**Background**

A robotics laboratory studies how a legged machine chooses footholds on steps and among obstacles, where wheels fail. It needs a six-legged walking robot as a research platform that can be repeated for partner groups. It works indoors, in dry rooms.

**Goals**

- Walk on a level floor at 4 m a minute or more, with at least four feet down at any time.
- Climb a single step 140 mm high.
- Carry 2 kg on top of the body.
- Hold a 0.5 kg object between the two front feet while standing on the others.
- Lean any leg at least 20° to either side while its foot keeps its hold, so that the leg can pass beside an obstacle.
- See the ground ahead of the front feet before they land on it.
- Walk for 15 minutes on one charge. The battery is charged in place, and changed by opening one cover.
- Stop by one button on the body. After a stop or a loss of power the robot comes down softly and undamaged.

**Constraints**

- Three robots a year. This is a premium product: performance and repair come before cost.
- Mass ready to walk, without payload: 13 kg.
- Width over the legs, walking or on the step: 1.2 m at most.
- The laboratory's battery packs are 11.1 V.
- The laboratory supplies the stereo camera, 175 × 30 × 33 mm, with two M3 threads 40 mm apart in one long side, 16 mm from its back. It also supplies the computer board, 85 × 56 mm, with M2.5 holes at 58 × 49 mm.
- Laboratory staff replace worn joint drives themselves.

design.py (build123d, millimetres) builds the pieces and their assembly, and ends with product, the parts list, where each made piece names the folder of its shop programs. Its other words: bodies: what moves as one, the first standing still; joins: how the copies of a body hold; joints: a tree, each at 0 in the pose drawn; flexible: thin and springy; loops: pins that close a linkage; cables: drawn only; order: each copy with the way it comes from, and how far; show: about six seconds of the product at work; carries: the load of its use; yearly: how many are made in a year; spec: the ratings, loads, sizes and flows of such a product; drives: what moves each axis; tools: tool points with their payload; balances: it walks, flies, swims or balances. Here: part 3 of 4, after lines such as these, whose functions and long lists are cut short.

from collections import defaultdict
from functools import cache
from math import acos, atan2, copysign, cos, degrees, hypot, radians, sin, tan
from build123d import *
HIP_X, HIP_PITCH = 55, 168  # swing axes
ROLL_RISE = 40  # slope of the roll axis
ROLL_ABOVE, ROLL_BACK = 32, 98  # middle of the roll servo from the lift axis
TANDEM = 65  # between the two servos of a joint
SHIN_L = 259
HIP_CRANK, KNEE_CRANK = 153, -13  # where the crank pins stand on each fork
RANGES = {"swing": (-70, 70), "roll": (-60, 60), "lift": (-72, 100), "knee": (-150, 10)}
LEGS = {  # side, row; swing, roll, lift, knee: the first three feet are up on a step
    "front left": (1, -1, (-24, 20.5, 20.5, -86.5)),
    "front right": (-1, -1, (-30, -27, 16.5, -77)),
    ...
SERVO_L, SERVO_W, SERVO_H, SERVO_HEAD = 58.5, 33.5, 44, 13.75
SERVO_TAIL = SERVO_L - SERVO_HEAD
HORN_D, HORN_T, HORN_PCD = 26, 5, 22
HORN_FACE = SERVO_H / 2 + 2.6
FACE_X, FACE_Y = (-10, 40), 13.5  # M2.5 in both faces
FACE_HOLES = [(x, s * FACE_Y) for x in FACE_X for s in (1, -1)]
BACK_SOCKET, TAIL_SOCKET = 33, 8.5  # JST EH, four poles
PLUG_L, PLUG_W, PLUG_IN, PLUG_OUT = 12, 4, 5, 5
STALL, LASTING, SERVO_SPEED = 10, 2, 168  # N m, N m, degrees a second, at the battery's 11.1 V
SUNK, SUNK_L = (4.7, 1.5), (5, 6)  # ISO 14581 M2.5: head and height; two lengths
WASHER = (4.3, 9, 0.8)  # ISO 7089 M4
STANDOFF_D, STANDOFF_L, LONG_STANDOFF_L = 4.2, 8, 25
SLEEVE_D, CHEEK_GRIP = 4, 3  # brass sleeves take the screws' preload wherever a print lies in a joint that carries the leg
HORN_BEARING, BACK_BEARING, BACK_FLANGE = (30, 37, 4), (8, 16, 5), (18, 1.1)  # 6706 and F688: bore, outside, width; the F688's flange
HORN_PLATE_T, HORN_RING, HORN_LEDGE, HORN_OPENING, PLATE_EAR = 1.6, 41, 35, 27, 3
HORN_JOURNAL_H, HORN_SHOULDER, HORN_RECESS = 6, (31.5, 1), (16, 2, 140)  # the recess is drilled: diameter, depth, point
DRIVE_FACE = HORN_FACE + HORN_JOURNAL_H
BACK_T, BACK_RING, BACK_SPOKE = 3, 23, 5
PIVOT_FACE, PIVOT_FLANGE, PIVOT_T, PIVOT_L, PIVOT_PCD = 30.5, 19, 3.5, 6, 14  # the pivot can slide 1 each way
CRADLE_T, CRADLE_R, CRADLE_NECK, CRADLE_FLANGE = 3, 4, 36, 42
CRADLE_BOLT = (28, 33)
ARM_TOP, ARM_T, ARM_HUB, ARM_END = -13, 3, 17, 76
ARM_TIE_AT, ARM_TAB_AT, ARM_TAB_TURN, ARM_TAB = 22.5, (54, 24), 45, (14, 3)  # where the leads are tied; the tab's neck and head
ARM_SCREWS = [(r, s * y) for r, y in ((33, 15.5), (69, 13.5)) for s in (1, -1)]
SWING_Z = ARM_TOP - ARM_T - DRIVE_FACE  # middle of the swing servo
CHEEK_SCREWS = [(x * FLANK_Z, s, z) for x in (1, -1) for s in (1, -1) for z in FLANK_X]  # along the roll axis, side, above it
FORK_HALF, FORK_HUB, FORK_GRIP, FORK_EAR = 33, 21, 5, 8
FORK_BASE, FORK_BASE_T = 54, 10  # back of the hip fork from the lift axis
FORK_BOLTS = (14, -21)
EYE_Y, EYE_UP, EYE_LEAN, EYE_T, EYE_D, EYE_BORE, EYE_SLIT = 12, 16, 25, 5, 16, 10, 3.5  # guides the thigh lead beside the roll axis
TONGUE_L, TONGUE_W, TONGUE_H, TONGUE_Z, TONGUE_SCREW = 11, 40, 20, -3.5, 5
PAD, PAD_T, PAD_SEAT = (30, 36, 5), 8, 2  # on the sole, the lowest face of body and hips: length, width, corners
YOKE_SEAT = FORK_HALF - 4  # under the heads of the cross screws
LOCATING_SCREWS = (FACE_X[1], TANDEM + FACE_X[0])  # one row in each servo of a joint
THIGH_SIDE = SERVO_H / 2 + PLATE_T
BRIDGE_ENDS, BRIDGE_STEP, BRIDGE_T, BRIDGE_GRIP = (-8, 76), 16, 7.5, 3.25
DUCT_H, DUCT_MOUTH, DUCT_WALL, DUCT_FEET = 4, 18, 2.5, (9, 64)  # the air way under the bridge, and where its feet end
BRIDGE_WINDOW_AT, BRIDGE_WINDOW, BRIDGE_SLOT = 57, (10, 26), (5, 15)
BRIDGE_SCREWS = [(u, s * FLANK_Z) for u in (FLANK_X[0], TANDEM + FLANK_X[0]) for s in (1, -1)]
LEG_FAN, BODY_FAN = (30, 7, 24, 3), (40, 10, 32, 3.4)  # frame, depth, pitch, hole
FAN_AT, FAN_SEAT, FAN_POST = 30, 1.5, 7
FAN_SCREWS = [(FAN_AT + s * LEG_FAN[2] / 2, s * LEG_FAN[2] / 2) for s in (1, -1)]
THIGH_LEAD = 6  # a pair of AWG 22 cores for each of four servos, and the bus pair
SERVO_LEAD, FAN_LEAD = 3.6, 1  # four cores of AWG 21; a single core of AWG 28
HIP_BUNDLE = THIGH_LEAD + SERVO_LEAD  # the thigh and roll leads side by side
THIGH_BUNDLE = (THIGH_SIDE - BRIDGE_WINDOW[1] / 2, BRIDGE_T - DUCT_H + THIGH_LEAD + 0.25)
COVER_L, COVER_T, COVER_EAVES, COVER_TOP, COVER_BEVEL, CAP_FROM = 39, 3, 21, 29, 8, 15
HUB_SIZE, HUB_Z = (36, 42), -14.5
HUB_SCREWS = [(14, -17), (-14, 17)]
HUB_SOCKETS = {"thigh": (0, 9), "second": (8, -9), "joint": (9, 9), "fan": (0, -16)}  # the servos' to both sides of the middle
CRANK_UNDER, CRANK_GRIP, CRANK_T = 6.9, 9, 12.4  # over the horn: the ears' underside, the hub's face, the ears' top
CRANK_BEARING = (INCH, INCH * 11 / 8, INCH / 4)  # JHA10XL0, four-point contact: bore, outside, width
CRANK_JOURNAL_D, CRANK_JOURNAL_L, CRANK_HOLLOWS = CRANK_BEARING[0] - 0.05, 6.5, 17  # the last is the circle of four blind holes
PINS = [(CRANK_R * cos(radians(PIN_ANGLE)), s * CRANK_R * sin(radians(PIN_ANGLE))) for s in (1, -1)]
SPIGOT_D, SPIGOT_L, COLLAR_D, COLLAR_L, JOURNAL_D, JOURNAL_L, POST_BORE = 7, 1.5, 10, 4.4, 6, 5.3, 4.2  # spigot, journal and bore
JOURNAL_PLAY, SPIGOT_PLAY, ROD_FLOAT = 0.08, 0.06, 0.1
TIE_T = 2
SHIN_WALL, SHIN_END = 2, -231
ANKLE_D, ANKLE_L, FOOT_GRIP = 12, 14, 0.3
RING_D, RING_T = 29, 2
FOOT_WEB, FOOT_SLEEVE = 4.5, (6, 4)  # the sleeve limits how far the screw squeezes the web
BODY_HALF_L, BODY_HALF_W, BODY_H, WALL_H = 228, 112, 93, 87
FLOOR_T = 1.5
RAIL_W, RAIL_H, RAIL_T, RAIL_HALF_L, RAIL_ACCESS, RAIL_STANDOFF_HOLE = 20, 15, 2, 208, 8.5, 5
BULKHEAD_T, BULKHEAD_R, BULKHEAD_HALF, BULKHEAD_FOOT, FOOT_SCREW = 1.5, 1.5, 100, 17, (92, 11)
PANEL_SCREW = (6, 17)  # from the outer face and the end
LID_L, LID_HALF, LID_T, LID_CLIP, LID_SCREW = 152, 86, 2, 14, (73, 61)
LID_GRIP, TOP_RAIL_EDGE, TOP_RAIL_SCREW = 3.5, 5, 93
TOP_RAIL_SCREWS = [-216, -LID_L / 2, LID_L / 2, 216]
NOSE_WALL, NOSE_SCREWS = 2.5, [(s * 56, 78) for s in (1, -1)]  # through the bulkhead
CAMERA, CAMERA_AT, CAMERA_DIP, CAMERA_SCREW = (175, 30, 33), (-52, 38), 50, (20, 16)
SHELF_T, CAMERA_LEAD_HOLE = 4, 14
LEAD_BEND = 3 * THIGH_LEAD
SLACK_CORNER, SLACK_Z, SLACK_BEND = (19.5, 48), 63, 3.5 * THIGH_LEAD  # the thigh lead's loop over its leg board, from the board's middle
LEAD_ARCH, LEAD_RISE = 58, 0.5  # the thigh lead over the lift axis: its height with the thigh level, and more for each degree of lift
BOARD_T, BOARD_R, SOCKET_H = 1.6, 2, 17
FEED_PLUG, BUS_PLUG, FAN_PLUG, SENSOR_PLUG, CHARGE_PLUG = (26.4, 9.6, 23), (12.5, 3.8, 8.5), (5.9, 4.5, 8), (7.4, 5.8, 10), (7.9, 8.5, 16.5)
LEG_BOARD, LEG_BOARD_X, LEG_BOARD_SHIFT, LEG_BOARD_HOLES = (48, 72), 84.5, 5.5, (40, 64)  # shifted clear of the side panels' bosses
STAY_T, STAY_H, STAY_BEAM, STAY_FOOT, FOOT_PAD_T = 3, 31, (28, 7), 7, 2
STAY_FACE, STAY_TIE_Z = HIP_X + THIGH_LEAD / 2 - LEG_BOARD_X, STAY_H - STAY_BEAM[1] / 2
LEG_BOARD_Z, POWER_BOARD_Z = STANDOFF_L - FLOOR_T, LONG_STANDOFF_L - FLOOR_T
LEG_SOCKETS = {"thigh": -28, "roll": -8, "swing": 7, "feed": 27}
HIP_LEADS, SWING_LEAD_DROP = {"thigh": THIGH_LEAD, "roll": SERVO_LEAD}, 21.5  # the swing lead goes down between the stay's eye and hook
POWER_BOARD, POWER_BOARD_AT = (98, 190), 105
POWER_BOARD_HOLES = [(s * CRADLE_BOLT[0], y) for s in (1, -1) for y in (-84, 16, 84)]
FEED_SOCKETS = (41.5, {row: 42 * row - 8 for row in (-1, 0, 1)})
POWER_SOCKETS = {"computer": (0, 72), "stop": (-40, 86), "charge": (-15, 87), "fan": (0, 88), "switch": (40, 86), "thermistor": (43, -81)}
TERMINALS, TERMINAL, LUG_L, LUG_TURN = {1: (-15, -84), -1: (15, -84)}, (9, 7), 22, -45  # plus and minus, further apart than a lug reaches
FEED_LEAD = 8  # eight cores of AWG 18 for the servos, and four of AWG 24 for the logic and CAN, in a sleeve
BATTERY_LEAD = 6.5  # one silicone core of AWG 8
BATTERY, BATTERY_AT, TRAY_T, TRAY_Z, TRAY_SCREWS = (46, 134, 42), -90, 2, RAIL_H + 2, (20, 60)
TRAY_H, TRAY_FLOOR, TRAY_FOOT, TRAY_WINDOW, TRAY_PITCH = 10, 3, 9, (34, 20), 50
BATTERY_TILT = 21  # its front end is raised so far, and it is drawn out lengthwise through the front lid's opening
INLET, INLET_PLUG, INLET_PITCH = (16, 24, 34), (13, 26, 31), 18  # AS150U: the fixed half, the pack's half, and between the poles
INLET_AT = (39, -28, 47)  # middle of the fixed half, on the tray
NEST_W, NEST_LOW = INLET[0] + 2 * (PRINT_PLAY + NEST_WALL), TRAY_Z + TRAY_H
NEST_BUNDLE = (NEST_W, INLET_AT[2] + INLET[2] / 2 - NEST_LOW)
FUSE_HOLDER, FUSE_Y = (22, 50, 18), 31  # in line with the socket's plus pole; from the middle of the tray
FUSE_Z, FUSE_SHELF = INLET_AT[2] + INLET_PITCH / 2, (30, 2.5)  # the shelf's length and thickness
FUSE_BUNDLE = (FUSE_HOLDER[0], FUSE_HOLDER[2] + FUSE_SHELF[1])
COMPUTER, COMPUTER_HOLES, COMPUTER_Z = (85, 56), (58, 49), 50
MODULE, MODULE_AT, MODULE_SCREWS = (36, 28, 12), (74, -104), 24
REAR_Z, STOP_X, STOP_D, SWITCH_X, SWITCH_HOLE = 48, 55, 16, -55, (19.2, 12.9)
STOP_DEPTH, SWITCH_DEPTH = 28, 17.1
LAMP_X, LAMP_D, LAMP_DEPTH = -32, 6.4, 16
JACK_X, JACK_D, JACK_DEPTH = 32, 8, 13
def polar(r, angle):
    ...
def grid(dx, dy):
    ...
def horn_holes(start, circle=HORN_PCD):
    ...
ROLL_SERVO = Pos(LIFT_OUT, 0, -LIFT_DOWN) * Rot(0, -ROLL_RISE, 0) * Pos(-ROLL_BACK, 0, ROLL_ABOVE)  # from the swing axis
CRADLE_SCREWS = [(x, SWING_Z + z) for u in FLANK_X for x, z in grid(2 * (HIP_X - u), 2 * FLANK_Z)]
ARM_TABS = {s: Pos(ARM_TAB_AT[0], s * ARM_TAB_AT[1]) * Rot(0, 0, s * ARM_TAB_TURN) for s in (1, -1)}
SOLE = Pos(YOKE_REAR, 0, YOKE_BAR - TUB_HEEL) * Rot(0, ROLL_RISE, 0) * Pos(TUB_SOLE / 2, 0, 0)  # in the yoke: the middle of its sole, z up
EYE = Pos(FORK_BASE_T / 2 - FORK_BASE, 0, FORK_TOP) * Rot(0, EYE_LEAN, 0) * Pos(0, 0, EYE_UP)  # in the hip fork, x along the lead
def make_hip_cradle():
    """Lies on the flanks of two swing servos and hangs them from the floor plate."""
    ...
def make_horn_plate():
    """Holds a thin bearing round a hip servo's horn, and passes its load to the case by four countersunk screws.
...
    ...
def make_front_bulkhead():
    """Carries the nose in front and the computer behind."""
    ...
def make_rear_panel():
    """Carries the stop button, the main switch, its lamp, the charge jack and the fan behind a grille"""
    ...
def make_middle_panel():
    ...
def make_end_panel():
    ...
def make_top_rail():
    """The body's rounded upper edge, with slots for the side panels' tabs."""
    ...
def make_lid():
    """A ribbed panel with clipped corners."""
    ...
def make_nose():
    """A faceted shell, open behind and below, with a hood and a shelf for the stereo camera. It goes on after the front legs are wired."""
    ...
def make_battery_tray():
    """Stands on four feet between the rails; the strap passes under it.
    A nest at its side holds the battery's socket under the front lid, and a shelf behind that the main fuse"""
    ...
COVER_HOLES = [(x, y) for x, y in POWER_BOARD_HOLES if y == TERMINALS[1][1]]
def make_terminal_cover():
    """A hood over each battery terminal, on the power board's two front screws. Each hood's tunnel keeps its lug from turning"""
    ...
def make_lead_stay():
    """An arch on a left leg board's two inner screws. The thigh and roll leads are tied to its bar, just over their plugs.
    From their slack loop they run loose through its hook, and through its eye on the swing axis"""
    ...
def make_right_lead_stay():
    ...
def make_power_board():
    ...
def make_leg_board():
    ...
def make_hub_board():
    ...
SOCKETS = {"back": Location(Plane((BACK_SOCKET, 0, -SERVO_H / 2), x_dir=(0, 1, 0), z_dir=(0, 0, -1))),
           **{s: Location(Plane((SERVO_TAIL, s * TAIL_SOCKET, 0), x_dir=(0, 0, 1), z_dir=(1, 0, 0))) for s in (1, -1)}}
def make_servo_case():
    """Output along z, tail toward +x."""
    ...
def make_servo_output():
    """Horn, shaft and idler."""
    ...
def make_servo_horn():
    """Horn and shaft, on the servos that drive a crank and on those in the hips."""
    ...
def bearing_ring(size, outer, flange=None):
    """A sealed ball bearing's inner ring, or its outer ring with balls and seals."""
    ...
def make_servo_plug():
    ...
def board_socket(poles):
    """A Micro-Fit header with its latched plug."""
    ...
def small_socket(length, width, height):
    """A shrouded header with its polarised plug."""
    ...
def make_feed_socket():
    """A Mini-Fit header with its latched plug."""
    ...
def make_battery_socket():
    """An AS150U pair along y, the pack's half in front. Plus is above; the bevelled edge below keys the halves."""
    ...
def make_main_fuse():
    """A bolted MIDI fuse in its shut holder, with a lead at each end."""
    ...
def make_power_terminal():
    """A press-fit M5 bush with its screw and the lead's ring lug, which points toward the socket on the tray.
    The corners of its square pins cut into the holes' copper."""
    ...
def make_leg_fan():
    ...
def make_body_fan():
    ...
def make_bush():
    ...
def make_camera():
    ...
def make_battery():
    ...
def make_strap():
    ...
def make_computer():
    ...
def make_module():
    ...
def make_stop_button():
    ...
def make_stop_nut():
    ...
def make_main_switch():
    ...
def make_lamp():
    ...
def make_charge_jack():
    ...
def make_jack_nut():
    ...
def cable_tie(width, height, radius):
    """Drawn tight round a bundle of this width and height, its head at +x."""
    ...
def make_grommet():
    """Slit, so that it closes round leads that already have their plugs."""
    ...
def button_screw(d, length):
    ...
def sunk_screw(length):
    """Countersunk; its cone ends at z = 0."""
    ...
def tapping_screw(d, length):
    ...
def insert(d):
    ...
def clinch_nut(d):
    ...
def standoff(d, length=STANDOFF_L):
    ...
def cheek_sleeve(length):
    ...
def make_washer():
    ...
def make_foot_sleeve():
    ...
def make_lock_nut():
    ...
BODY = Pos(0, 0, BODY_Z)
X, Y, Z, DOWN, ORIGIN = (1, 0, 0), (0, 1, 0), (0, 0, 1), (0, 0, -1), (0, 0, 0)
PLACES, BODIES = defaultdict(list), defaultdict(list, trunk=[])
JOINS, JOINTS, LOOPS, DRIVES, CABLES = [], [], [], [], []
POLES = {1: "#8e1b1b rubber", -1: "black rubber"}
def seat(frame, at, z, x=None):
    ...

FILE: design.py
def spot(frame, at=ORIGIN):
    return list((frame * Pos(at)).position)


def heading(frame, way=Z):
    return [round(v, 8) for v in (Vector(spot(frame, way)) - frame.position).normalized()]


def cheek(frame, s, side, angle):
    """A face s to one side of a leg's plane: z points out of it, x at an angle in that plane."""
    x, z = polar(1, angle)
    return seat(frame, (0, side * s, 0), (0, side, 0), (x, 0, z))


def place(piece, body, at):
    PLACES[piece].append(at)
    BODIES[body].append(f"{piece}-{len(PLACES[piece])}")
    return BODIES[body][-1]


class Group:
    """Pieces that are put together aside, in the order of the calls."""

    def __init__(self, name, body):
        self.name, self.body, self.steps = name, body, []

    def step(self, copies, way, travel):
        self.steps.append({"put": copies, "from": way, "travel": travel} if self.steps else {"put": copies})

    def put(self, piece, *places, way=Z, travel=30, body=None, join=None):
        """Each copy comes along its own way; those that come alike share a step."""
        alike = defaultdict(list)
        for at in places:
            copy = place(piece, body or self.body, at)
            alike[tuple(heading(at, way))].append(copy)
            if join:
                JOINS.append([copy, *join])
        for direction, copies in alike.items():
            self.step(copies, list(direction), travel)
        return copy

    def bed(self, horn, copy):
        """A drive hub, brought in between the cheeks and set in its pocket with epoxy."""
        hub = place("Drive hub", self.body, horn)
        self.steps.append({"put": [hub], "path": [[length * v for v in heading(horn, way)] for way, length in ((DOWN, 20), ((-1, 0, 0), 60))]})
        JOINS.append([hub, copy, "glue"])

    def bearing(self, name, at, case_on, output_on, way=Z):
        """Its two rings come as one: outer and inner."""
        rings = [place(f"{name} outer ring", case_on, at), place(f"{name} inner ring", output_on, at)]
        self.step(rings, heading(at, way), 20)
        return rings

    def tie(self, piece, at, *round_copies):
        band = place(piece, self.body, at)
        self.steps.append({"put": [band], "in_place": "tied"})
        JOINS.extend([band, copy, "tie"] for copy in round_copies)

    def add(self, group, way=None, travel=60, **turn):
        self.steps.append({"group": group.name, "steps": group.steps})
        self.steps.append({"put": ["@" + group.name], **({"from": way, "travel": travel} if way else {}), **turn})


def hinge(name, on, moves, frame, axis, limits=None, pose=0):
    JOINTS.append({"name": name, "type": "hinge", "on": on, "moves": moves, "at": spot(frame), "axis": heading(frame, axis)})
    if limits:
        JOINTS[-1]["range"] = [limit - pose for limit in limits]


def lead(d, *points, finish="black rubber"):
    """Each point: body, frame, place and direction in that frame."""
    CABLES.append({"d": d, "finish": finish, "through": [[body, spot(frame, at), heading(frame, way)] for body, frame, at, way in points]})


def bent(d, body, frame, *corners, radius=None):
    """The points of a lead that runs straight from corner to corner, and rounds each at three diameters, or at a wider radius."""
    corners = [Vector(corner) for corner in corners]
    ways = [(b - a).normalized() for a, b in zip(corners, corners[1:])]
    points = [(corners[0], ways[0])]
    for corner, into, out in zip(corners[1:], ways, ways[1:]):
        cut = (radius or 3 * d) * tan(radians(into.get_angle(out)) / 2)
        points += [(corner - into * cut, into), (corner + out * cut, out)]
    points.append((corners[-1], ways[-1]))
    return [(body, frame, tuple(at), tuple(way)) for k, (at, way) in enumerate(points) if not k or (at - points[k - 1][0]).length > d / 4]


def servo(name, case_on, case, output_on, output, socket, joint=None, count=1):
    """A servo with its lead plugged in; count servos share a joint's load. The one on a lift or knee axis has an idler."""
    group = Group(name, case_on)
    parts = [place("Servo case", case_on, case), place("Servo output" if count > 1 else "Servo horn", output_on, output)]
    group.step(parts, None, 0)
    group.put("Servo plug", case * SOCKETS[socket], travel=12, join=(parts[0], "press"))
    if joint:
        DRIVES.append({"joint": joint, "by": parts, "rated": count * LASTING, "peak": count * STALL, "speed": SERVO_SPEED})
    return group


def hip_drive(joint, case_on, case, output_on, output, socket):
    """A swing or roll servo with a bearing on each face, between which its own shaft only has to turn the joint."""
    drive = servo(f"{joint} servo", case_on, case, output_on, output, socket, joint)
    face, rear = (case * Rot(turn, 0, 0) * Pos(0, 0, SERVO_H / 2) for turn in (0, 180))
    plate = drive.put("Horn plate", face)
    drive.put("Locating screw", *[face * Pos(x, y, HORN_PLATE_T) for x, y in FACE_HOLES])
    spindle, horn = Group(f"{joint} journal", output_on), output * Pos(0, 0, HORN_FACE)
    journal = spindle.put("Horn journal", horn)
    outer, inner = spindle.bearing("Horn bearing", horn * Pos(0, 0, HORN_SHOULDER[1]), case_on, output_on)
    JOINS.extend(([inner, journal, "press"], [outer, plate, "glue"]))
    drive.add(spindle, heading(face), 20)
    back = Group(f"{joint} back plate", case_on)
    plate = back.put("Back plate", rear)
    outer, _ = back.bearing("Back bearing", rear * Pos(0, 0, -BACK_FLANGE[1]), case_on, output_on, DOWN)
    JOINS.append([outer, plate, "glue"])
    drive.add(back, heading(rear), 20)
    drive.put("Back plate screw", *[rear * Pos(x, y, BACK_T) for x, y in FACE_HOLES])
    drive.put("Pivot", output * Pos(0, 0, -PIVOT_FACE), way=DOWN, body=output_on)
    return drive


def horn_screws(face, grip=FORK_GRIP, clock=45, circle=HORN_PCD):
    return [face * Pos(x, y, grip) for x, y in horn_holes(clock, circle)]


def handed(piece, front):
    """A fork's hub lies on the side that faces forward."""
    return f"{'Left' if front < 0 else 'Right'} {piece}"


def build_thigh(leg, bend, front, ends):
    """ends: for lift and knee, the joint's name, the thigh's half, the fork's body and frame, and the angle of its crank.
    Each servo is screwed to the first plate as it is put on."""
    thigh = Group(f"{leg} thigh", f"{leg} thigh")
    halves = [end[1] for end in ends]
    face_screws = lambda side, s, rows: [seat(half, (u, side * k * s, v * FACE_Y), (0, side * k, 0)) for half, k in zip(halves, (1, -1)) for u in rows
                                         for v in (1, -1)]
    plate = lambda side: cheek(bend, SERVO_H / 2, side, 90 + 90 * side)
    cranks = []
    thigh.put("Thigh plate", plate(-front))
    for (joint, half, fork_body, fork, crank), side in zip(ends, (front, -front)):
        tandem = Pos(Vector(spot(half, (TANDEM, 0, 0))) - half.position)
        cranks.append((f"{joint} crank", tandem * cheek(fork, HORN_FACE, front, crank)))
        first = servo(f"{joint} servo", thigh.body, cheek(half, 0, side, 0), fork_body, cheek(fork, 0, front, crank), "back", joint, 2)
        second = servo(f"{joint} second servo", thigh.body, tandem * cheek(half, 0, side, 0), cranks[-1][0],
                       tandem * cheek(fork, 0, front, crank), -side)
        for group, u in zip((first, second), LOCATING_SCREWS):
            thigh.add(group, heading(bend, (0, front, 0)))
            thigh.put("Locating screw", *[seat(half, (u, -side * THIGH_SIDE, v * FACE_Y), (0, -side, 0)) for v in (1, -1)])
    housing = thigh.put("Bearing plate", plate(front))
    thigh.put("Locating screw", *face_screws(front, THIGH_SIDE, LOCATING_SCREWS))
    flanks = [half * Rot(turn, 0, 0) * Pos(0, 0, SERVO_W / 2) for half in halves for turn in (0, 180)]
    fan_seat, bridge = flanks[0] * Pos(FAN_AT, 0, BRIDGE_T - FAN_SEAT), Group(f"{leg} fan bridge", thigh.body)
    fan_holes = [fan_seat * Pos(u - FAN_AT, s) for u, s in FAN_SCREWS]
    top = bridge.put("Servo bridge", flanks[0])
    bridge.put("Insert M2.5", *fan_holes, join=(top, "press"))
    thigh.add(bridge, heading(flanks[0]), 30)
    thigh.put("Servo bridge", *flanks[1:])
    thigh.put("Case screw", *[flank * Pos(u, s, BRIDGE_GRIP) for flank in flanks for u, s in BRIDGE_SCREWS])
    thigh.put("Leg fan", fan_seat)
    thigh.put("Fan screw", *[at * Pos(0, 0, LEG_FAN[1]) for at in fan_holes])
    pan, hub = Group(f"{leg} pan", thigh.body), bend * Pos(0, 0, HUB_Z) * Rot(0, 0, 90 + 90 * front)
    under = pan.put("Thigh pan", bend)
    both = lambda name: [(s * HUB_SOCKETS[name][0], HUB_SOCKETS[name][1], 90) for s in (1, -1)]
    sockets = {"Thigh socket": [(*HUB_SOCKETS["thigh"], 90)], "Servo socket": both("second") + both("joint"), "Fan socket": [HUB_SOCKETS["fan"]]}
    pan.add(build_board(f"{leg} hub", "Hub board", hub, sockets, thigh.body), heading(hub), 30)
    pan.put("Hub screw", *[hub * Pos(x, y, BOARD_T) for x, y in HUB_SCREWS])
    thigh.add(pan, heading(bend, DOWN))
    cover = thigh.put("Thigh cover", bend, travel=50)
    cap = thigh.put("Thigh cap", bend, way=heading(KNEE_HALF), travel=50)
    for side in (1, -1):
        for at, shell in zip(face_screws(side, THIGH_SIDE, (COVER_SCREWS,)), (cover, under, cap, under)):
            thigh.put("Cheek sleeve", at, join=(shell, "press"))
    across, up = THIGH_SIDE - THIGH_BUNDLE[0] / 2, DUCT_H + THIGH_BUNDLE[1] / 2
    thigh.tie("Thigh tie", seat(flanks[0], (BRIDGE_WINDOW_AT, front * across, up), X, (0, -front, 0)), top)
    thigh.put("Bright screw M2.5", *[at for side in (1, -1) for at in face_screws(side, THIGH_SIDE + COVER_T, (COVER_SCREWS,))])
    for body, at in cranks:
        spindle = Group(body, body)
        journal = spindle.put("Crank", at)
        outer, inner = spindle.bearing("Crank bearing", at * Pos(0, 0, CRANK_JOURNAL_L - CRANK_BEARING[2]), thigh.body, body, DOWN)
        JOINS.extend(([inner, journal, "glue"], [outer, housing, "glue"]))
        thigh.add(spindle, heading(at), 20)
        thigh.put("Crank screw", *horn_screws(at, CRANK_GRIP, 0), body=body)
    return thigh


def build_shin(leg, frame, front):
    fork, shin = Group(f"{leg} shin", f"{leg} shin"), Group(f"{leg} shank", f"{leg} shin")
    copy = fork.put(handed("knee fork", front), frame)
    fork.put("Idler sleeve", *horn_screws(cheek(frame, HORN_FACE, -front, KNEE_CRANK), 0), join=(copy, "press"))
    fork.bed(cheek(frame, HORN_FACE, front, KNEE_CRANK), copy)
    ankle = SHIN_END - RING_T - ANKLE_L
    shin.put("Insert M4", seat(frame, (0, 0, ankle), DOWN), join=(shin.put("Shin", frame), "press"))
    shin.put("Foot ring", frame * Pos(0, 0, SHIN_END - RING_T), way=DOWN)
    shin.put("Foot", frame * Pos(0, 0, -SHIN_L), way=DOWN)
    end = seat(frame, (0, 0, ankle), DOWN)
    for piece, z in (("Foot sleeve", 0), ("Washer M4", FOOT_SLEEVE[1]), ("Foot screw", FOOT_SLEEVE[1] + WASHER[2])):
        shin.put(piece, end * Pos(0, 0, z))
    fork.add(shin, heading(frame, DOWN))
    fork.put("Shin screw", *[seat(frame, at, way) for at, way in SHIN_SCREWS])
    return fork


def build_hip(leg, mount, hip, yoke, fork, front, lean):
    """From the swing servo to the hip fork."""
    whole, rolling, roll = Group(leg, f"{leg} hip"), f"{leg} yoke", hip * ROLL_SERVO
    bracket = whole.put("Hip bracket", hip)
    whole.put("Insert M3", *[hip * Pos(r, s, ARM_TOP - ARM_T) for r, s in ARM_SCREWS], join=(bracket, "press"))
    pivot, arm = seat(hip, (0, 0, SWING_Z - PIVOT_FACE), DOWN, X), hip * Pos(0, 0, ARM_TOP - ARM_T)
    flanks = [seat(roll, (x, s * SERVO_W / 2, z), (0, s, 0)) for x, s, z in CHEEK_SCREWS]
    whole.put("Idler sleeve", *horn_screws(pivot, 0, circle=PIVOT_PCD), join=(bracket, "press"))
    whole.add(hip_drive(f"{leg} roll", whole.body, seat(roll, ORIGIN, X, Z), rolling, seat(yoke, ORIGIN, X, Z), front), heading(roll, DOWN), 90)
    whole.put("Cheek sleeve", *flanks, join=(bracket, "press"))
    whole.put("Case screw", *[at * Pos(0, 0, CHEEK_GRIP) for at in flanks])
    whole.add(hip_drive(f"{leg} swing", "trunk", mount, whole.body, hip * Pos(0, 0, SWING_Z), 1), list(Z), 80)
    copy = whole.put("Swing arm", arm)
    whole.put("Arm screw", *horn_screws(arm, ARM_T))
    whole.put("Bright screw M3", *[arm * Pos(r, s, ARM_T) for r, s in ARM_SCREWS])
    whole.put("Horn screw", *horn_screws(pivot, circle=PIVOT_PCD))
    for piece, at in (("Arm tie", Pos(ARM_TIE_AT, 0)), ("Tab tie", ARM_TABS[front])):
        whole.tie(piece, seat(arm * at, (0, 0, (ARM_T + THIGH_LEAD) / 2), X, Z), copy)
    carrier, pivot, journal = Group(rolling, rolling), seat(yoke, (-PIVOT_FACE, 0, 0), (-1, 0, 0), Z), seat(yoke, (DRIVE_FACE, 0, 0), X, DOWN)
    copy = carrier.put("Roll yoke", yoke)
    carrier.put("Insert M4", *[seat(fork, (-FORK_BASE, 0, z), X) for z in FORK_BOLTS], join=(copy, "press"))
    carrier.put("Idler sleeve", *horn_screws(pivot, 0, circle=PIVOT_PCD), travel=40, join=(copy, "press"))
    carrier.bed(journal, copy)
    carrier.put("Skid pad", yoke * SOLE * Pos(0, 0, PAD_SEAT - PAD_T), way=DOWN, join=(copy, "glue"))
    whole.add(carrier, heading(roll, DOWN), **({"turn": {"at": spot(roll), "axis": heading(roll, X), "angle": -lean}} if lean else {}))
    whole.put("Yoke screw", *horn_screws(journal), body=rolling, travel=40)
    whole.put("Horn screw", *horn_screws(pivot, circle=PIVOT_PCD), body=rolling, travel=40)
    prongs, cross = Group(f"{leg} hip fork", rolling), -FORK_BASE - TONGUE_SCREW
    copy = prongs.put(handed("hip fork", front), fork)
    prongs.put("Insert M3", *[seat(fork, (cross, s * TONGUE_W / 2, TONGUE_Z), (0, s, 0)) for s in (1, -1)], join=(copy, "press"))
    prongs.put("Idler sleeve", *horn_screws(cheek(fork, HORN_FACE, -front, HIP_CRANK), 0), join=(copy, "press"))
    prongs.bed(cheek(fork, HORN_FACE, front, HIP_CRANK), copy)
    whole.add(prongs, heading(fork, X))
    for piece, lift in (("Washer M4", 0), ("Fork screw", WASHER[2])):
        whole.put(piece, *[seat(fork, (FORK_BASE_T - FORK_BASE + lift, 0, z), X) for z in FORK_BOLTS], body=rolling, travel=90)
    whole.put("Cross screw", *[seat(fork, (cross, s * YOKE_SEAT, TONGUE_Z), (0, s, 0)) for s in (1, -1)], body=rolling)
    return whole


def build_linkage(whole, thigh, front, joint, half, fork_body, fork, crank):
    """Two rods that keep the second servo's crank parallel to the fork."""
    along, up = Vector(heading(half, X)), Vector(heading(half, Z))
    face, crank_body = cheek(fork, FORK_HALF, front, crank), f"{joint} crank"
    faces = {fork_body: face, crank_body: Pos(along * TANDEM) * face}
    whole.put("Horn screw", *[at for s in (1, -1) for at in horn_screws(cheek(fork, HORN_FACE, s, crank))], body=fork_body)
    hinge(crank_body, thigh, crank_body, faces[crank_body], Z)
    for (body, at), piece in zip(faces.items(), ("Crank post", "Short post")):
        whole.put(piece, *[at * Pos(p) for p in PINS], body=body)
    pins = sorted((face * Pos(x, y, COLLAR_L + ROD_FLOAT) for x, y in PINS), key=lambda pin: pin.position.dot(up))
    for pin, bow, name in zip(pins, (-up, up), (f"{joint} lower rod", f"{joint} upper rod")):
        rod, out = Group(name, name), Vector(heading(face))
        at = seat(Pos(), pin.position + along * TANDEM / 2, out, bow.cross(out))
        copy = rod.put("Coupling rod", at)
        rod.put("Rod bush", *[at * Pos(s * TANDEM / 2, 0) for s in (1, -1)], join=(copy, "press"))
        whole.add(rod, heading(face), 30)
        hinge(name, crank_body, name, Pos(along * TANDEM) * pin, Z)
        LOOPS.append({"between": [name, fork_body], "at": spot(pin), "axis": heading(pin)})
    for (body, at), screw in zip(faces.items(), ("Post screw", "Short post screw")):
        whole.put("Post tie", at * Pos(0, 0, COLLAR_L + JOURNAL_L), body=body)
        whole.put(screw, *[at * Pos(x, y, COLLAR_L + JOURNAL_L + TIE_T) for x, y in PINS], body=body)


def wire_leg(leg, side, row, lift, hip, fork, bend):
    """The thigh and roll leads are tied over their plugs, loop round the feed lead and go down the swing axis to a tie on the arm;
    all of that length shares the swing's twist.
    From the arm's tab the thigh lead bows out to the fork's eye, and arches over the lift axis to the thigh's tie."""
    front, swinging, thigh = -side, f"{leg} hip", f"{leg} thigh"
    near, far = bend * HIP_HALF, bend * KNEE_HALF
    floor, board_y = BODY * Pos(0, row * HIP_PITCH), LEG_BOARDS[leg][1] - row * HIP_PITCH
    inside = lambda d, *corners, **more: bent(d, "trunk", floor, *[(side * x, y, z) for x, y, z in corners], **more)
    socket_z, stay_z = (LEG_BOARD_Z + BOARD_T + height for height in (SOCKET_H, STAY_H))
    rise = lambda name, high: [(LEG_BOARD_X, board_y + LEG_SOCKETS[name], z) for z in (socket_z, high)]

    def slack(name, y, under=0):
        d, top, end = HIP_LEADS[name], SLACK_Z - under, board_y + SLACK_CORNER[1]
        up_bar = [(x - (THIGH_LEAD - d) / 2, at, z) for x, at, z in rise(name, top)]
        return inside(d, *up_bar, (LEG_BOARD_X + SLACK_CORNER[0], end, top), (HIP_X, end, top), (HIP_X, y, top),
                      (HIP_X, y, stay_z - STAY_BEAM[1]), radius=SLACK_BEND - under)

    on_hub = lambda name, height, end=1: (end * HUB_SOCKETS[name][0], -front * HUB_SOCKETS[name][1], HUB_Z + BOARD_T + height)
    y, z, deck = (HIP_BUNDLE - THIGH_LEAD) / 2, ARM_TOP + THIGH_LEAD / 2, SERVO_W / 2 + BRIDGE_T
    corner = ARM_TAB_AT[0] - (ARM_TAB_AT[1] - y) / tan(radians(ARM_TAB_TURN))
    on_arm = bent(THIGH_LEAD, swinging, hip, (0, front * y, z + LEAD_BEND), (0, front * y, z), (corner, front * y, z),
                  spot(ARM_TABS[front], (ARM_TAB[1], 0, z)))
    lead(THIGH_LEAD, *slack("thigh", -y), *on_arm, (swinging, hip, (81, front * 33, -27), (1, -0.8 * front, -0.9)),
         (f"{leg} yoke", fork * EYE, (0, front * EYE_Y, 0), (1, -0.35 * front, 0.45)),
         (thigh, near, (-2, front * 8, LEAD_ARCH + LEAD_RISE * lift), (1, 0.4 * front, 0)),
         *[(thigh, near, (u, front * 20, deck + THIGH_LEAD / 2 + 0.1), X) for u in (52, BRIDGE_ENDS[1])],
         (thigh, near, (96, front * 16.5, 23.3), (1, -0.1 * front, -0.2)),
         (thigh, bend, (-28, front * 14.5, 16.6), (1, -0.2 * front, 0.27)), (thigh, bend, (-11, front * 5, 21.6), (0.62, -0.78 * front, 0)),
         (thigh, bend, on_hub("thigh", SOCKET_H), DOWN))
    r, y, z = 3 * SERVO_LEAD, (HIP_BUNDLE - SERVO_LEAD) / 2, ARM_TOP + SERVO_LEAD / 2
    lead(SERVO_LEAD, *slack("roll", y, HIP_BUNDLE / 2),
         *bent(SERVO_LEAD, swinging, hip, *[(x, -front * y, z + up) for x, up in ((0, r), (0, 0), (ARM_TIE_AT + 2, 0))]),
         (swinging, hip, (35.5, -front * 7, -20.5), (0.1, -0.4 * front, -1)),
         (swinging, hip * ROLL_SERVO, (0, -front * TAIL_SOCKET, SERVO_TAIL + PLUG_OUT), DOWN))
    y, tail, low = -side * 2, HIP_X - SERVO_TAIL - PLUG_OUT, RAIL_H + 2.5
    lead(SERVO_LEAD, *inside(SERVO_LEAD, *rise("swing", low + 2 * r), *[(HIP_X - 1.5, board_y + SWING_LEAD_DROP, z) for z in (low + 2 * r, low)],
                             (24, y, low), (-1, y, low), (-1, y, -8),
                             *[(tail - back, -side * TAIL_SOCKET, SWING_Z + up) for back, up in ((r, 15), (r, 0), (0, 0))]))
    for s, finish in POLES.items():
        x, y, z = on_hub("fan", FAN_PLUG[2])
        lead(FAN_LEAD, (thigh, near, (FAN_AT + LEG_FAN[0] / 2, front * (12.5 - s / 2), deck + 1), X),
             *[(thigh, near, (u, front * (14.5 - s / 2), deck + 0.6), X) for u in (55, BRIDGE_ENDS[1])],
             (thigh, near, (100, front * (11 - s / 2), 19), X),
             (thigh, bend, (-14, front * (13 - s / 2), 11), (1, 0.3 * front, 0)), (thigh, bend, (x - s, y, z), DOWN), finish=finish)
    for half, end in ((near, -1), (far, 1)):
        rear = front * end
        x, y, z = on_hub("second", BUS_PLUG[2], -end)
        lead(SERVO_LEAD, (thigh, half, (TANDEM + SERVO_TAIL + PLUG_OUT, 0, TAIL_SOCKET), X),
             (thigh, bend, (x + end * r, y + 3 * end - 3 * front, z + r), (-end, 0.3 * front, 0)), (thigh, bend, (x, y + 3 * end, z), DOWN),
             finish=POLES[1])
        x, y, z = on_hub("joint", BUS_PLUG[2], end)
        out = SERVO_H / 2 + PLUG_OUT
        lead(SERVO_LEAD, (thigh, half, (BACK_SOCKET, rear * out, 0), (0, rear, 0)), (thigh, half, (BACK_SOCKET + r, rear * (out + r), 0), X),
             (thigh, half, (80, rear * 30, 0), X), (thigh, bend, (x + end * r, -front * 39, 2), (-end, 0, 0.27)),
             *[(thigh, bend, (x - end * 0.12 * away, y - front * away, z + r), (0.12 * end, front, 0)) for away in (17, r)],
             (thigh, bend, (x, y, z), DOWN))


def build_leg(leg, side, row, pose):
    swing, roll, lift, knee = pose
    front, axis = -side, BODY * Pos(side * HIP_X, row * HIP_PITCH)
    mount = axis * Pos(0, 0, SWING_Z) * Rot(0, 0, 90 + 90 * side)
    hip = axis * Rot(0, 0, 90 - 90 * side + side * swing)
    yoke = hip * ROLL_SERVO * Rot(side * roll, 0, 0)
    fork = yoke * Pos(ROLL_BACK, 0, -ROLL_ABOVE)
    bend = fork * Rot(0, ROLL_RISE - lift, 0) * HIP_HALF.inverse()
    shin = bend * KNEE_HALF * Rot(0, 0, 180) * Rot(0, -90 - knee, 0)
    links = ["trunk", *(f"{leg} {link}" for link in ("hip", "yoke", "thigh", "shin"))]
    axes = [(hip, (0, 0, side)), (yoke, (side, 0, 0)), (fork, (0, -1, 0)), (shin, (0, -1, 0))]
    for k, (name, limits) in enumerate(RANGES.items()):
        hinge(f"{leg} {name}", links[k], links[k + 1], *axes[k], limits, pose[k])
    ends = [(f"{leg} lift", bend * HIP_HALF, links[2], fork, HIP_CRANK), (f"{leg} knee", bend * KNEE_HALF, links[4], shin, KNEE_CRANK)]
    whole = build_hip(leg, mount, hip, yoke, fork, front, side * roll)
    whole.add(build_thigh(leg, bend, front, ends), heading(cheek(fork, 0, 1, HIP_CRANK), (-1, 0, 0)))
    whole.add(build_shin(leg, shin, front), heading(cheek(shin, 0, 1, KNEE_CRANK), X))
    for end in ends:
        build_linkage(whole, links[3], front, *end)
    wire_leg(leg, side, row, lift, hip, fork, bend)
    return whole


def build_pair(row, name):
    """A left and a right leg between two cradles."""
    pair = Group(f"{name} pair", "trunk")
    for turn in (0, 180):
        at, cradle = BODY * Pos(0, row * HIP_PITCH) * Rot(0, 0, turn), Group(f"{name} cradle {turn // 180 + 1}", "trunk")
        copy = cradle.put("Hip cradle", at)
        cradle.put("Clinch nut M4", *[seat(at, (s * CRADLE_BOLT[0], CRADLE_BOLT[1], -FLOOR_T - CRADLE_T), DOWN) for s in (1, -1)], travel=10,
                   join=(copy, "press"))
        pair.add(cradle, heading(at, Y) if turn else None)
        if not turn:
            for leg, (side, leg_row, pose) in LEGS.items():
                if leg_row == row:
                    pair.add(build_leg(leg, side, row, pose), [side, 0, 0], 90)
        pair.put("Case screw", *[seat(at, (x, SERVO_W / 2 + CRADLE_T, z), Y) for x, z in CRADLE_SCREWS], travel=40)
    return pair


def build_board(name, piece, at, sockets, body="trunk"):
    group = Group(name, body)
    copy = group.put(piece, at)
    for kind, places in sockets.items():
        group.put(kind, *[at * Pos(x, y, BOARD_T) * Rot(0, 0, *turn) for x, y, *turn in places],
                  join=(copy, "press" if kind == "Power terminal" else "solder"))
    return group

def build_bulkhead(k, piece, at):
    wall = Group(f"bulkhead {k + 1}", "trunk")
    copy = wall.put(piece, at)
    nuts = MID_NUTS if piece == "Middle bulkhead" else END_NUTS
    wall.put("Clinch nut M3", *[at * Pos(x, y, BULKHEAD_T) for x, y in FOOT_NUTS], *[seat(at, (x, y, WALL_H - BULKHEAD_T), DOWN) for x, y in nuts],
             travel=10, join=(copy, "press"))
    if piece == "Front bulkhead":
        face = seat(at, (0, 0, COMPUTER_Z), Y, X)
        wall.put("Standoff M2.5", *[face * Pos(p) for p in grid(*COMPUTER_HOLES)], way=DOWN, join=(copy, "press"))
        wall.put("Computer", face * Pos(0, 0, STANDOFF_L))
        wall.put("Plate screw", *[face * Pos(x, y, STANDOFF_L + BOARD_T) for x, y in grid(*COMPUTER_HOLES)])
    if piece == "Rear panel":
        outside, inside = seat(at, (0, 0, REAR_Z), (0, -1, 0), X), seat(at, (0, BULKHEAD_T, REAR_Z), Y, X)
        wall.put("Body fan", inside)
        wall.put("Long screw M3", *[outside * Pos(p) for p in grid(BODY_FAN[2], BODY_FAN[2])])
        wall.put("Lock nut M3", *[inside * Pos(x, y, BODY_FAN[1]) for x, y in grid(BODY_FAN[2], BODY_FAN[2])])
        wall.put("Power lamp", outside * Pos(LAMP_X, 0), travel=40, join=(copy, "snap"))
        wall.put("Charge jack", outside * Pos(JACK_X, 0), travel=40)
        wall.put("Charge jack nut", inside * Pos(JACK_X, 0))
        wall.put("Stop button", outside * Pos(STOP_X, 0), travel=60)
        wall.put("Stop button nut", inside * Pos(STOP_X, 0), travel=40)
        wall.put("Main switch", outside * Pos(SWITCH_X, 0), travel=45, join=(copy, "snap"))
    return wall


def build_nose(at):
    nose, camera = Group("nose", "trunk"), at * CAMERA_FRAME
    shell = nose.put("Nose", at)
    nose.put("Insert M3", *[seat(at, (x, 0, z), Y) for x, z in NOSE_SCREWS], *[seat(at, (x, y, 0), DOWN) for x, y in NOSE_FEET],
             join=(shell, "press"))
    nose.put("Stereo camera", camera, travel=50)
    nose.put("Screw M3", *[seat(camera, (s * CAMERA_SCREW[0], -CAMERA[1] / 2 - SHELF_T, CAMERA_SCREW[1]), (0, -1, 0)) for s in (1, -1)])
    return nose


def wire_body():
    top = POWER_BOARD_Z + BOARD_T
    run = lambda d, *corners, finish="black rubber": lead(d, *bent(d, "trunk", BODY, *corners), finish=finish)
    rise = lambda at, height, to, dx=0: [(at[0] + dx, POWER_BOARD_AT + at[1], z) for z in (top + height, to)]
    for leg, (side, row, _) in LEGS.items():
        high, feed = top + FEED_PLUG[2] + 3 * FEED_LEAD, (LEG_BOARDS[leg][0], LEG_BOARDS[leg][1] + LEG_SOCKETS["feed"])
        run(FEED_LEAD, *rise((side * FEED_SOCKETS[0], FEED_SOCKETS[1][row]), FEED_PLUG[2], high), (*feed, high),
            (*feed, LEG_BOARD_Z + BOARD_T + FEED_PLUG[2]))
    x, y, z = INLET_AT[0], BATTERY_AT + INLET_AT[1], INLET_AT[2]
    pack, plug, back = BATTERY_AT - BATTERY[1] / 2, y - INLET[1] / 2 - INLET_PLUG[1], y + INLET[1] / 2
    turn = pack - 3 * BATTERY_LEAD
    loop = lambda height: [(-2, pack, height), (-2, turn, height), (x, turn, height), (x, plug, height)]
    fuse = [(x, BATTERY_AT + FUSE_Y + s * FUSE_HOLDER[1] / 2, FUSE_Z) for s in (-1, 1)]
    lug = lambda s, more: Vector(*TERMINALS[s], top + TERMINAL[1] + BATTERY_LEAD / 2) + (0, POWER_BOARD_AT) + polar(LUG_L + more, LUG_TURN)
    for s, finish in POLES.items():
        run(BATTERY_LEAD, *loop(z + s * INLET_PITCH / 2), finish=finish)
    run(BATTERY_LEAD, (x, back, FUSE_Z), fuse[0], finish=POLES[1])
    run(BATTERY_LEAD, fuse[1], Vector(fuse[1]) + (0, 14), lug(1, 9), lug(1, 0), finish=POLES[1])
    run(BATTERY_LEAD, *[(x, y, z - INLET_PITCH / 2) for y in (back, fuse[1][1])], lug(-1, 12), lug(-1, 0))
    run(2, *loop(z))
    run(2, (x, back, z), (x, back + 5, z), *[(x + 8, y, z - 6) for y in (back + 18, -20)], (x + 8, 5, z),
        *rise(POWER_SOCKETS["thermistor"], SENSOR_PLUG[2], z)[::-1])
    ports, edge = STANDOFF_L + 7 - BODY_HALF_L, COMPUTER[0] / 2
    run(4, *rise(POWER_SOCKETS["computer"], SOCKET_H, 66), (-30, -10, 66), (-32, -150, 70), (-58, -185, 56),
        (-58, ports, COMPUTER_Z), (-edge, ports, COMPUTER_Z))
    for name, x, depth in (("stop", -STOP_X, STOP_DEPTH), ("switch", -SWITCH_X, SWITCH_DEPTH), ("charge", -JACK_X, JACK_DEPTH)):
        start, over = rise(POWER_SOCKETS[name], CHARGE_PLUG[2] if name == "charge" else SOCKET_H, 62)
        drop = [(x, 168, 68), (x, 168, REAR_Z)] if name == "charge" else [(start[0], 168, 66), (start[0], 168, REAR_Z), (x, 186, REAR_Z)]
        run(3, start, over, *drop, (x, BODY_HALF_L - depth, REAR_Z))
    for s, finish in POLES.items():
        low = REAR_Z - BODY_FAN[0] / 2 + 0.5
        run(FAN_LEAD, *rise(POWER_SOCKETS["fan"], FAN_PLUG[2], 38, s), (s, 203, 38), (s, 208, low),
            (s, BODY_HALF_L - BULKHEAD_T - BODY_FAN[1], low), finish=finish)
        run(FAN_LEAD, *rise(POWER_SOCKETS["switch"], SOCKET_H, REAR_Z, 1.5 * s - 3),
            *[(1.5 * s - LAMP_X, y, REAR_Z) for y in (202, BODY_HALF_L - LAMP_DEPTH)], finish=finish)
    camera, usb = Pos(0, -BODY_HALF_L) * CAMERA_FRAME, lambda z: [(x, ports, COMPUTER_Z + z) for x in (edge + 16, edge)]
    run(3.5, *[spot(camera, (0, 0, z)) for z in (5, -22)], (edge + 16, -244, COMPUTER_Z + 14), *usb(14))
    sensor, y = MODULE_AT[0] - MODULE[0] / 2, MODULE_AT[1]
    run(3, (sensor, y, 6), (44, y, 6), (44, -188, 6), (edge + 16, -192, 20), (edge + 16, -198, 36), *usb(-14))
    run(3, (-sensor, y, 6), (-44, y, 6), (-44, -180, 6), (-42, -190, 22), (30, -190, 22), (46, -186, 50), (edge + 16, -194, 50), *usb(0))


def build_robot():
    robot, below = Group("robot", "trunk"), lambda holes, at=BODY: [seat(at, (x, y, -FLOOR_T), DOWN) for x, y in holes]

    def stand(*walls):
        for k in walls:
            piece, at = BULKHEADS[k]
            robot.add(build_bulkhead(k, piece, BODY * at), list(Z), 110)
            robot.put("Short screw M3", *below(FOOT_NUTS, BODY * at))

    def close(*rows):
        for lid in [BODY * Pos(0, row * LID_L, WALL_H) for row in rows]:
            robot.put("Lid", lid)
            robot.put("Screw M3", *[lid * Pos(x, y, LID_GRIP) for x, y in grid(2 * LID_SCREW[0], 2 * LID_SCREW[1])])

    floor = robot.put("Floor plate", BODY)
    boards = {leg: BODY * Pos(x, y, LEG_BOARD_Z) for leg, (x, y) in LEG_BOARDS.items()}
    robot.put("Standoff M3", *[at * Pos(x, y, -STANDOFF_L) for at in boards.values() for x, y in grid(*LEG_BOARD_HOLES)], way=DOWN,
              join=(floor, "press"))
    robot.put("Long standoff M3", *[BODY * Pos(x, y, -FLOOR_T) for x, y in POWER_STANDOFFS], way=DOWN, join=(floor, "press"))
    for piece, side in (("Attitude sensor", 1), ("Radio", -1)):
        robot.put(piece, BODY * Pos(side * MODULE_AT[0], MODULE_AT[1]))
    robot.put("Screw M3", *below(MODULE_HOLES))
    robot.put("Rail", *[BODY * Pos(s * CRADLE_BOLT[0], 0) for s in (1, -1)])
    stand(0, 3)
    for turn in (0, 180):
        for k, (middle, length) in enumerate(PANELS):
            panel, at = Group(f"panel {turn // 60 + k + 1}", "trunk"), BODY * Rot(0, 0, turn) * Pos(BODY_HALF_W, middle)
            copy = panel.put("End panel" if middle else "Middle panel", at)
            panel.put("Insert M3", *[seat(at, (-PANEL_SCREW[0], s * (length / 2 - PANEL_SCREW[1]), 0), DOWN) for s in (1, -1)], join=(copy, "press"))
            robot.add(panel, heading(at, X), 20)
    robot.put("Screw M3", *below(PANEL_SCREWS))
    for row, name in ((0, "middle"), (-1, "front"), (1, "rear")):
        robot.add(build_pair(row, name), list(DOWN), 120)
        robot.put("Short screw M4", *[BODY * Pos(x, y + row * HIP_PITCH, RAIL_T) for x, y in grid(2 * CRADLE_BOLT[0], 2 * CRADLE_BOLT[1])])
    robot.put("Grommet", *[BODY * Pos(x, y, -FLOOR_T / 2) for x, y in GROMMETS], join=(floor, "snap"))
    for leg, at in boards.items():
        kinds, (side, row, _) = {"Feed socket": ("feed",), "Thigh socket": ("thigh",), "Narrow socket": ("roll", "swing")}, LEGS[leg]
        robot.add(build_board(f"{leg} board", "Leg board", at,
                              {kind: [(0, LEG_SOCKETS[n]) for n in names] for kind, names in kinds.items()}), list(Z), 100)
        top = at * Rot(0, 0, 90 - 90 * side) * Pos(0, 0, BOARD_T)
        stay = robot.put("Lead stay" if side > 0 else "Right lead stay", top)
        robot.put("Short screw M3", *[top * Pos(x, y) for x, y in grid(*LEG_BOARD_HOLES) if x > 0])
        robot.put("Screw M3", *[top * Pos(x, y, FOOT_PAD_T) for x, y in grid(*LEG_BOARD_HOLES) if x < 0])
        for piece, (name, d) in zip(("Stay tie", "Roll lead tie"), HIP_LEADS.items()):
            robot.tie(piece, top * Pos((d - THIGH_LEAD - STAY_T) / 2, side * LEG_SOCKETS[name], STAY_TIE_Z), stay)
    at = BODY * BULKHEADS[0][1]
    robot.add(build_nose(at), [0, -1, 0])
    robot.put("Screw M3", *[seat(at, (x, BULKHEAD_T, z), Y) for x, z in NOSE_SCREWS], *below(NOSE_HOLES))
    power = BODY * Pos(0, POWER_BOARD_AT, POWER_BOARD_Z)
    kinds = {"computer": "Wide socket", "stop": "Stop socket", "charge": "Charge socket", "fan": "Fan socket", "switch": "Switch socket",
             "thermistor": "Thermistor socket"}
    robot.add(build_board("power board", "Power board", power, {
        "Feed socket": [(s * FEED_SOCKETS[0], y, 90 * s) for s in (1, -1) for y in FEED_SOCKETS[1].values()],
        **{kind: [POWER_SOCKETS[name]] for name, kind in kinds.items()}, "Power terminal": TERMINALS.values()}), list(Z), 100)
    robot.put("Short screw M3", *[power * Pos(x, y, BOARD_T) for x, y in POWER_BOARD_HOLES if (x, y) not in COVER_HOLES])
    robot.put("Terminal cover", power * Pos(0, 0, BOARD_T))
    robot.put("Screw M3", *[power * Pos(x, y, BOARD_T + FOOT_PAD_T) for x, y in COVER_HOLES])
    tray, at = Group("tray", "trunk"), BODY * Pos(0, BATTERY_AT)
    copy = tray.put("Battery tray", at)
    tray.put("Insert M3", *[seat(at, (x, y, 0), DOWN) for x, y in grid(*TRAY_SCREWS)], join=(copy, "press"))
    tray.put("Battery socket", at * Pos(INLET_AT))
    tray.tie("Socket tie", seat(at, (*INLET_AT[:2], NEST_LOW + NEST_BUNDLE[1] / 2), Y, X), copy)
    tray.tie("Fuse tie", seat(at, (INLET_AT[0], FUSE_Y, FUSE_Z - FUSE_SHELF[1] / 2), Y, X), copy,
             tray.put("Main fuse", at * Pos(INLET_AT[0], FUSE_Y, FUSE_Z)))
    robot.add(tray, list(Z), 100)
    robot.put("Screw M3", *below(TRAY_HOLES))
    stand(1, 2)
    rails = [BODY * Rot(0, 0, turn) * Pos(0, 0, WALL_H) for turn in (0, 180)]
    robot.put("Top rail", *rails)
    robot.put("Screw M3", *[at * Pos(TOP_RAIL_SCREW, y, LID_GRIP) for at in rails for y in TOP_RAIL_SCREWS])
    close(1, 0)
    ahead, up = polar(1, BATTERY_TILT)
    robot.steps.append({"put": [place("Battery", "trunk", at * Pos(0, 0, TRAY_Z + TRAY_FLOOR))], "from": [0, -ahead, up], "travel": 220,
                        "turn": {"at": spot(at, (0, BATTERY[1] / 2, TRAY_Z + TRAY_H)), "axis": list(X), "angle": -BATTERY_TILT}})
    robot.tie("Battery strap", at, copy)
    close(-1)
    wire_body()
    return robot


ROBOT = build_robot()

if __name__ == "__main__":
    assembly = Compound(children=[
        *[at * make_floor_plate() for at in PLACES["Floor plate"]],  # Floor plate
        *[at * make_rail() for at in PLACES["Rail"]],  # Rail
        *[at * make_front_bulkhead() for at in PLACES["Front bulkhead"]],  # Front bulkhead
        *[at * make_middle_bulkhead() for at in PLACES["Middle bulkhead"]],  # Middle bulkhead
        *[at * make_rear_panel() for at in PLACES["Rear panel"]],  # Rear panel
        *[at * make_middle_panel() for at in PLACES["Middle panel"]],  # Middle panel
        *[at * make_end_panel() for at in PLACES["End panel"]],  # End panel
        *[at * make_top_rail() for at in PLACES["Top rail"]],  # Top rail
        *[at * make_lid() for at in PLACES["Lid"]],  # Lid
        *[at * make_nose() for at in PLACES["Nose"]],  # Nose
        *[at * make_battery_tray() for at in PLACES["Battery tray"]],  # Battery tray
        *[at * make_terminal_cover() for at in PLACES["Terminal cover"]],  # Terminal cover
        *[at * make_lead_stay() for at in PLACES["Lead stay"]],  # Lead stay
        *[at * make_right_lead_stay() for at in PLACES["Right lead stay"]],  # Right lead stay
        *[at * make_power_board() for at in PLACES["Power board"]],  # Power board
        *[at * make_leg_board() for at in PLACES["Leg board"]],  # Leg board
        *[at * make_hub_board() for at in PLACES["Hub board"]],  # Hub board
        *[at * make_hip_cradle() for at in PLACES["Hip cradle"]],  # Hip cradle
        *[at * make_horn_plate() for at in PLACES["Horn plate"]],  # Horn plate
        *[at * make_horn_journal() for at in PLACES["Horn journal"]],  # Horn journal
        *[at * make_back_plate() for at in PLACES["Back plate"]],  # Back plate
        *[at * make_pivot() for at in PLACES["Pivot"]],  # Pivot
        *[at * make_swing_arm() for at in PLACES["Swing arm"]],  # Swing arm
        *[at * make_hip_bracket() for at in PLACES["Hip bracket"]],  # Hip bracket
        *[at * make_roll_yoke() for at in PLACES["Roll yoke"]],  # Roll yoke
        *[at * make_skid_pad() for at in PLACES["Skid pad"]],  # Skid pad
        *[at * make_left_hip_fork() for at in PLACES["Left hip fork"]],  # Left hip fork
        *[at * make_right_hip_fork() for at in PLACES["Right hip fork"]],  # Right hip fork
        *[at * make_drive_hub() for at in PLACES["Drive hub"]],  # Drive hub
        *[at * make_thigh_plate() for at in PLACES["Thigh plate"]],  # Thigh plate
        *[at * make_bearing_plate() for at in PLACES["Bearing plate"]],  # Bearing plate
        *[at * make_servo_bridge() for at in PLACES["Servo bridge"]],  # Servo bridge
        *[at * make_thigh_cover() for at in PLACES["Thigh cover"]],  # Thigh cover
        *[at * make_thigh_cap() for at in PLACES["Thigh cap"]],  # Thigh cap
        *[at * make_thigh_pan() for at in PLACES["Thigh pan"]],  # Thigh pan
        *[at * make_crank() for at in PLACES["Crank"]],  # Crank
        *[at * make_crank_post() for at in PLACES["Crank post"]],  # Crank post
        *[at * make_short_post() for at in PLACES["Short post"]],  # Short post
        *[at * make_coupling_rod() for at in PLACES["Coupling rod"]],  # Coupling rod
        *[at * make_post_tie() for at in PLACES["Post tie"]],  # Post tie
        *[at * make_left_knee_fork() for at in PLACES["Left knee fork"]],  # Left knee fork
        *[at * make_right_knee_fork() for at in PLACES["Right knee fork"]],  # Right knee fork
        *[at * make_shin() for at in PLACES["Shin"]],  # Shin
        *[at * make_foot_ring() for at in PLACES["Foot ring"]],  # Foot ring
        *[at * make_foot() for at in PLACES["Foot"]],  # Foot
        *[at * make_servo_case() for at in PLACES["Servo case"]],  # Servo case
        *[at * make_servo_output() for at in PLACES["Servo output"]],  # Servo output
        *[at * make_servo_horn() for at in PLACES["Servo horn"]],  # Servo horn
        *[at * make_servo_plug() for at in PLACES["Servo plug"]],  # Servo plug
        *[at * bearing_ring(HORN_BEARING, True) for at in PLACES["Horn bearing outer ring"]],  # Horn bearing outer ring
        *[at * bearing_ring(HORN_BEARING, False) for at in PLACES["Horn bearing inner ring"]],  # Horn bearing inner ring
        *[at * bearing_ring(BACK_BEARING, True, BACK_FLANGE) for at in PLACES["Back bearing outer ring"]],  # Back bearing outer ring
        *[at * bearing_ring(BACK_BEARING, False) for at in PLACES["Back bearing inner ring"]],  # Back bearing inner ring
        *[at * bearing_ring(CRANK_BEARING, True) for at in PLACES["Crank bearing outer ring"]],  # Crank bearing outer ring
        *[at * bearing_ring(CRANK_BEARING, False) for at in PLACES["Crank bearing inner ring"]],  # Crank bearing inner ring
        *[at * make_leg_fan() for at in PLACES["Leg fan"]],  # Leg fan
        *[at * make_body_fan() for at in PLACES["Body fan"]],  # Body fan
        *[at * make_bush() for at in PLACES["Rod bush"]],  # Rod bush
        *[at * make_camera() for at in PLACES["Stereo camera"]],  # Stereo camera
        *[at * make_computer() for at in PLACES["Computer"]],  # Computer
        *[at * make_module() for at in PLACES["Attitude sensor"]],  # Attitude sensor
        *[at * make_module() for at in PLACES["Radio"]],  # Radio
        *[at * make_battery() for at in PLACES["Battery"]],  # Battery
        *[at * make_strap() for at in PLACES["Battery strap"]],  # Battery strap
        *[at * make_stop_button() for at in PLACES["Stop button"]],  # Stop button
        *[at * make_stop_nut() for at in PLACES["Stop button nut"]],  # Stop button nut
        *[at * make_main_switch() for at in PLACES["Main switch"]],  # Main switch
        *[at * make_lamp() for at in PLACES["Power lamp"]],  # Power lamp
        *[at * make_charge_jack() for at in PLACES["Charge jack"]],  # Charge jack
        *[at * make_jack_nut() for at in PLACES["Charge jack nut"]],  # Charge jack nut
        *[at * make_grommet() for at in PLACES["Grommet"]],  # Grommet
        *[at * cable_tie(STAY_T + THIGH_LEAD, THIGH_LEAD, 0.1) for at in PLACES["Stay tie"]],  # Stay tie
        *[at * cable_tie(STAY_T + SERVO_LEAD, SERVO_LEAD, 0.1) for at in PLACES["Roll lead tie"]],  # Roll lead tie
        *[at * cable_tie(ARM_T + THIGH_LEAD, HIP_BUNDLE, 0.1) for at in PLACES["Arm tie"]],  # Arm tie
        *[at * cable_tie(ARM_T + THIGH_LEAD, THIGH_LEAD, 0.1) for at in PLACES["Tab tie"]],  # Tab tie
        *[at * cable_tie(*FUSE_BUNDLE, 0.1) for at in PLACES["Fuse tie"]],  # Fuse tie
        *[at * cable_tie(*THIGH_BUNDLE, 0.1) for at in PLACES["Thigh tie"]],  # Thigh tie
        *[at * cable_tie(*NEST_BUNDLE, 0.1) for at in PLACES["Socket tie"]],  # Socket tie
        *[at * make_foot_sleeve() for at in PLACES["Foot sleeve"]],  # Foot sleeve
        *[at * cheek_sleeve(FORK_GRIP) for at in PLACES["Idler sleeve"]],  # Idler sleeve
        *[at * cheek_sleeve(CHEEK_GRIP) for at in PLACES["Cheek sleeve"]],  # Cheek sleeve
        *[at * make_feed_socket() for at in PLACES["Feed socket"]],  # Feed socket
        *[at * board_socket(10) for at in PLACES["Thigh socket"]],  # Thigh socket
        *[at * board_socket(8) for at in PLACES["Wide socket"]],  # Wide socket
        *[at * board_socket(4) for at in PLACES["Narrow socket"]],  # Narrow socket
        *[at * board_socket(6) for at in PLACES["Switch socket"]],  # Switch socket
        *[at * board_socket(2) for at in PLACES["Stop socket"]],  # Stop socket
        *[at * small_socket(*BUS_PLUG) for at in PLACES["Servo socket"]],  # Servo socket
        *[at * small_socket(*FAN_PLUG) for at in PLACES["Fan socket"]],  # Fan socket
        *[at * small_socket(*SENSOR_PLUG) for at in PLACES["Thermistor socket"]],  # Thermistor socket
        *[at * small_socket(*CHARGE_PLUG) for at in PLACES["Charge socket"]],  # Charge socket
        *[at * make_power_terminal() for at in PLACES["Power terminal"]],  # Power terminal
        *[at * make_battery_socket() for at in PLACES["Battery socket"]],  # Battery socket
        *[at * make_main_fuse() for at in PLACES["Main fuse"]],  # Main fuse
        *[at * sunk_screw(SUNK_L[0]) for at in PLACES["Locating screw"]],  # Locating screw
        *[at * sunk_screw(SUNK_L[1]) for at in PLACES["Back plate screw"]],  # Back plate screw
        *[at * button_screw(2.5, 6) for at in PLACES["Plate screw"]],  # Plate screw
        *[at * button_screw(2.5, 6) for at in PLACES["Case screw"]],  # Case screw
        *[at * button_screw(2.5, 8) for at in PLACES["Horn screw"]],  # Horn screw
        *[at * button_screw(2.5, 8) for at in PLACES["Bright screw M2.5"]],  # Bright screw M2.5
        *[at * button_screw(2.5, 10) for at in PLACES["Fan screw"]],  # Fan screw
        *[at * button_screw(2.5, 12) for at in PLACES["Arm screw"]],  # Arm screw
        *[at * button_screw(2.5, 12) for at in PLACES["Crank screw"]],  # Crank screw
        *[at * button_screw(2.5, 14) for at in PLACES["Yoke screw"]],  # Yoke screw
        *[at * button_screw(3, 6) for at in PLACES["Short screw M3"]],  # Short screw M3
        *[at * button_screw(3, 8) for at in PLACES["Screw M3"]],  # Screw M3
        *[at * button_screw(3, 8) for at in PLACES["Bright screw M3"]],  # Bright screw M3
        *[at * button_screw(3, 14) for at in PLACES["Cross screw"]],  # Cross screw
        *[at * button_screw(3, 16) for at in PLACES["Long screw M3"]],  # Long screw M3
        *[at * button_screw(4, 10) for at in PLACES["Short screw M4"]],  # Short screw M4
        *[at * button_screw(4, 12) for at in PLACES["Foot screw"]],  # Foot screw
        *[at * button_screw(4, 18) for at in PLACES["Fork screw"]],  # Fork screw
        *[at * button_screw(4, 18) for at in PLACES["Post screw"]],  # Post screw
        *[at * button_screw(4, 14) for at in PLACES["Short post screw"]],  # Short post screw
        *[at * tapping_screw(2.2, 6.5) for at in PLACES["Hub screw"]],  # Hub screw
        *[at * tapping_screw(2.9, 9.5) for at in PLACES["Shin screw"]],  # Shin screw
        *[at * make_washer() for at in PLACES["Washer M4"]],  # Washer M4
        *[at * make_lock_nut() for at in PLACES["Lock nut M3"]],  # Lock nut M3
        *[at * insert(2.5) for at in PLACES["Insert M2.5"]],  # Insert M2.5
        *[at * insert(3) for at in PLACES["Insert M3"]],  # Insert M3
        *[at * insert(4) for at in PLACES["Insert M4"]],  # Insert M4
        *[at * clinch_nut(3) for at in PLACES["Clinch nut M3"]],  # Clinch nut M3
        *[at * clinch_nut(4) for at in PLACES["Clinch nut M4"]],  # Clinch nut M4
        *[at * standoff(3) for at in PLACES["Standoff M3"]],  # Standoff M3
        *[at * standoff(3, LONG_STANDOFF_L) for at in PLACES["Long standoff M3"]],  # Long standoff M3
        *[at * standoff(2.5) for at in PLACES["Standoff M2.5"]],  # Standoff M2.5
    ])

# ================================================================ the product
FOOT_OUT, FOOT_AHEAD = (350, 310), 285  # the middle and the outer feet from the middle of the body
STRIDE, STEP_H, STEP_SECONDS = 120, 70, 0.7  # 0.09 m a second
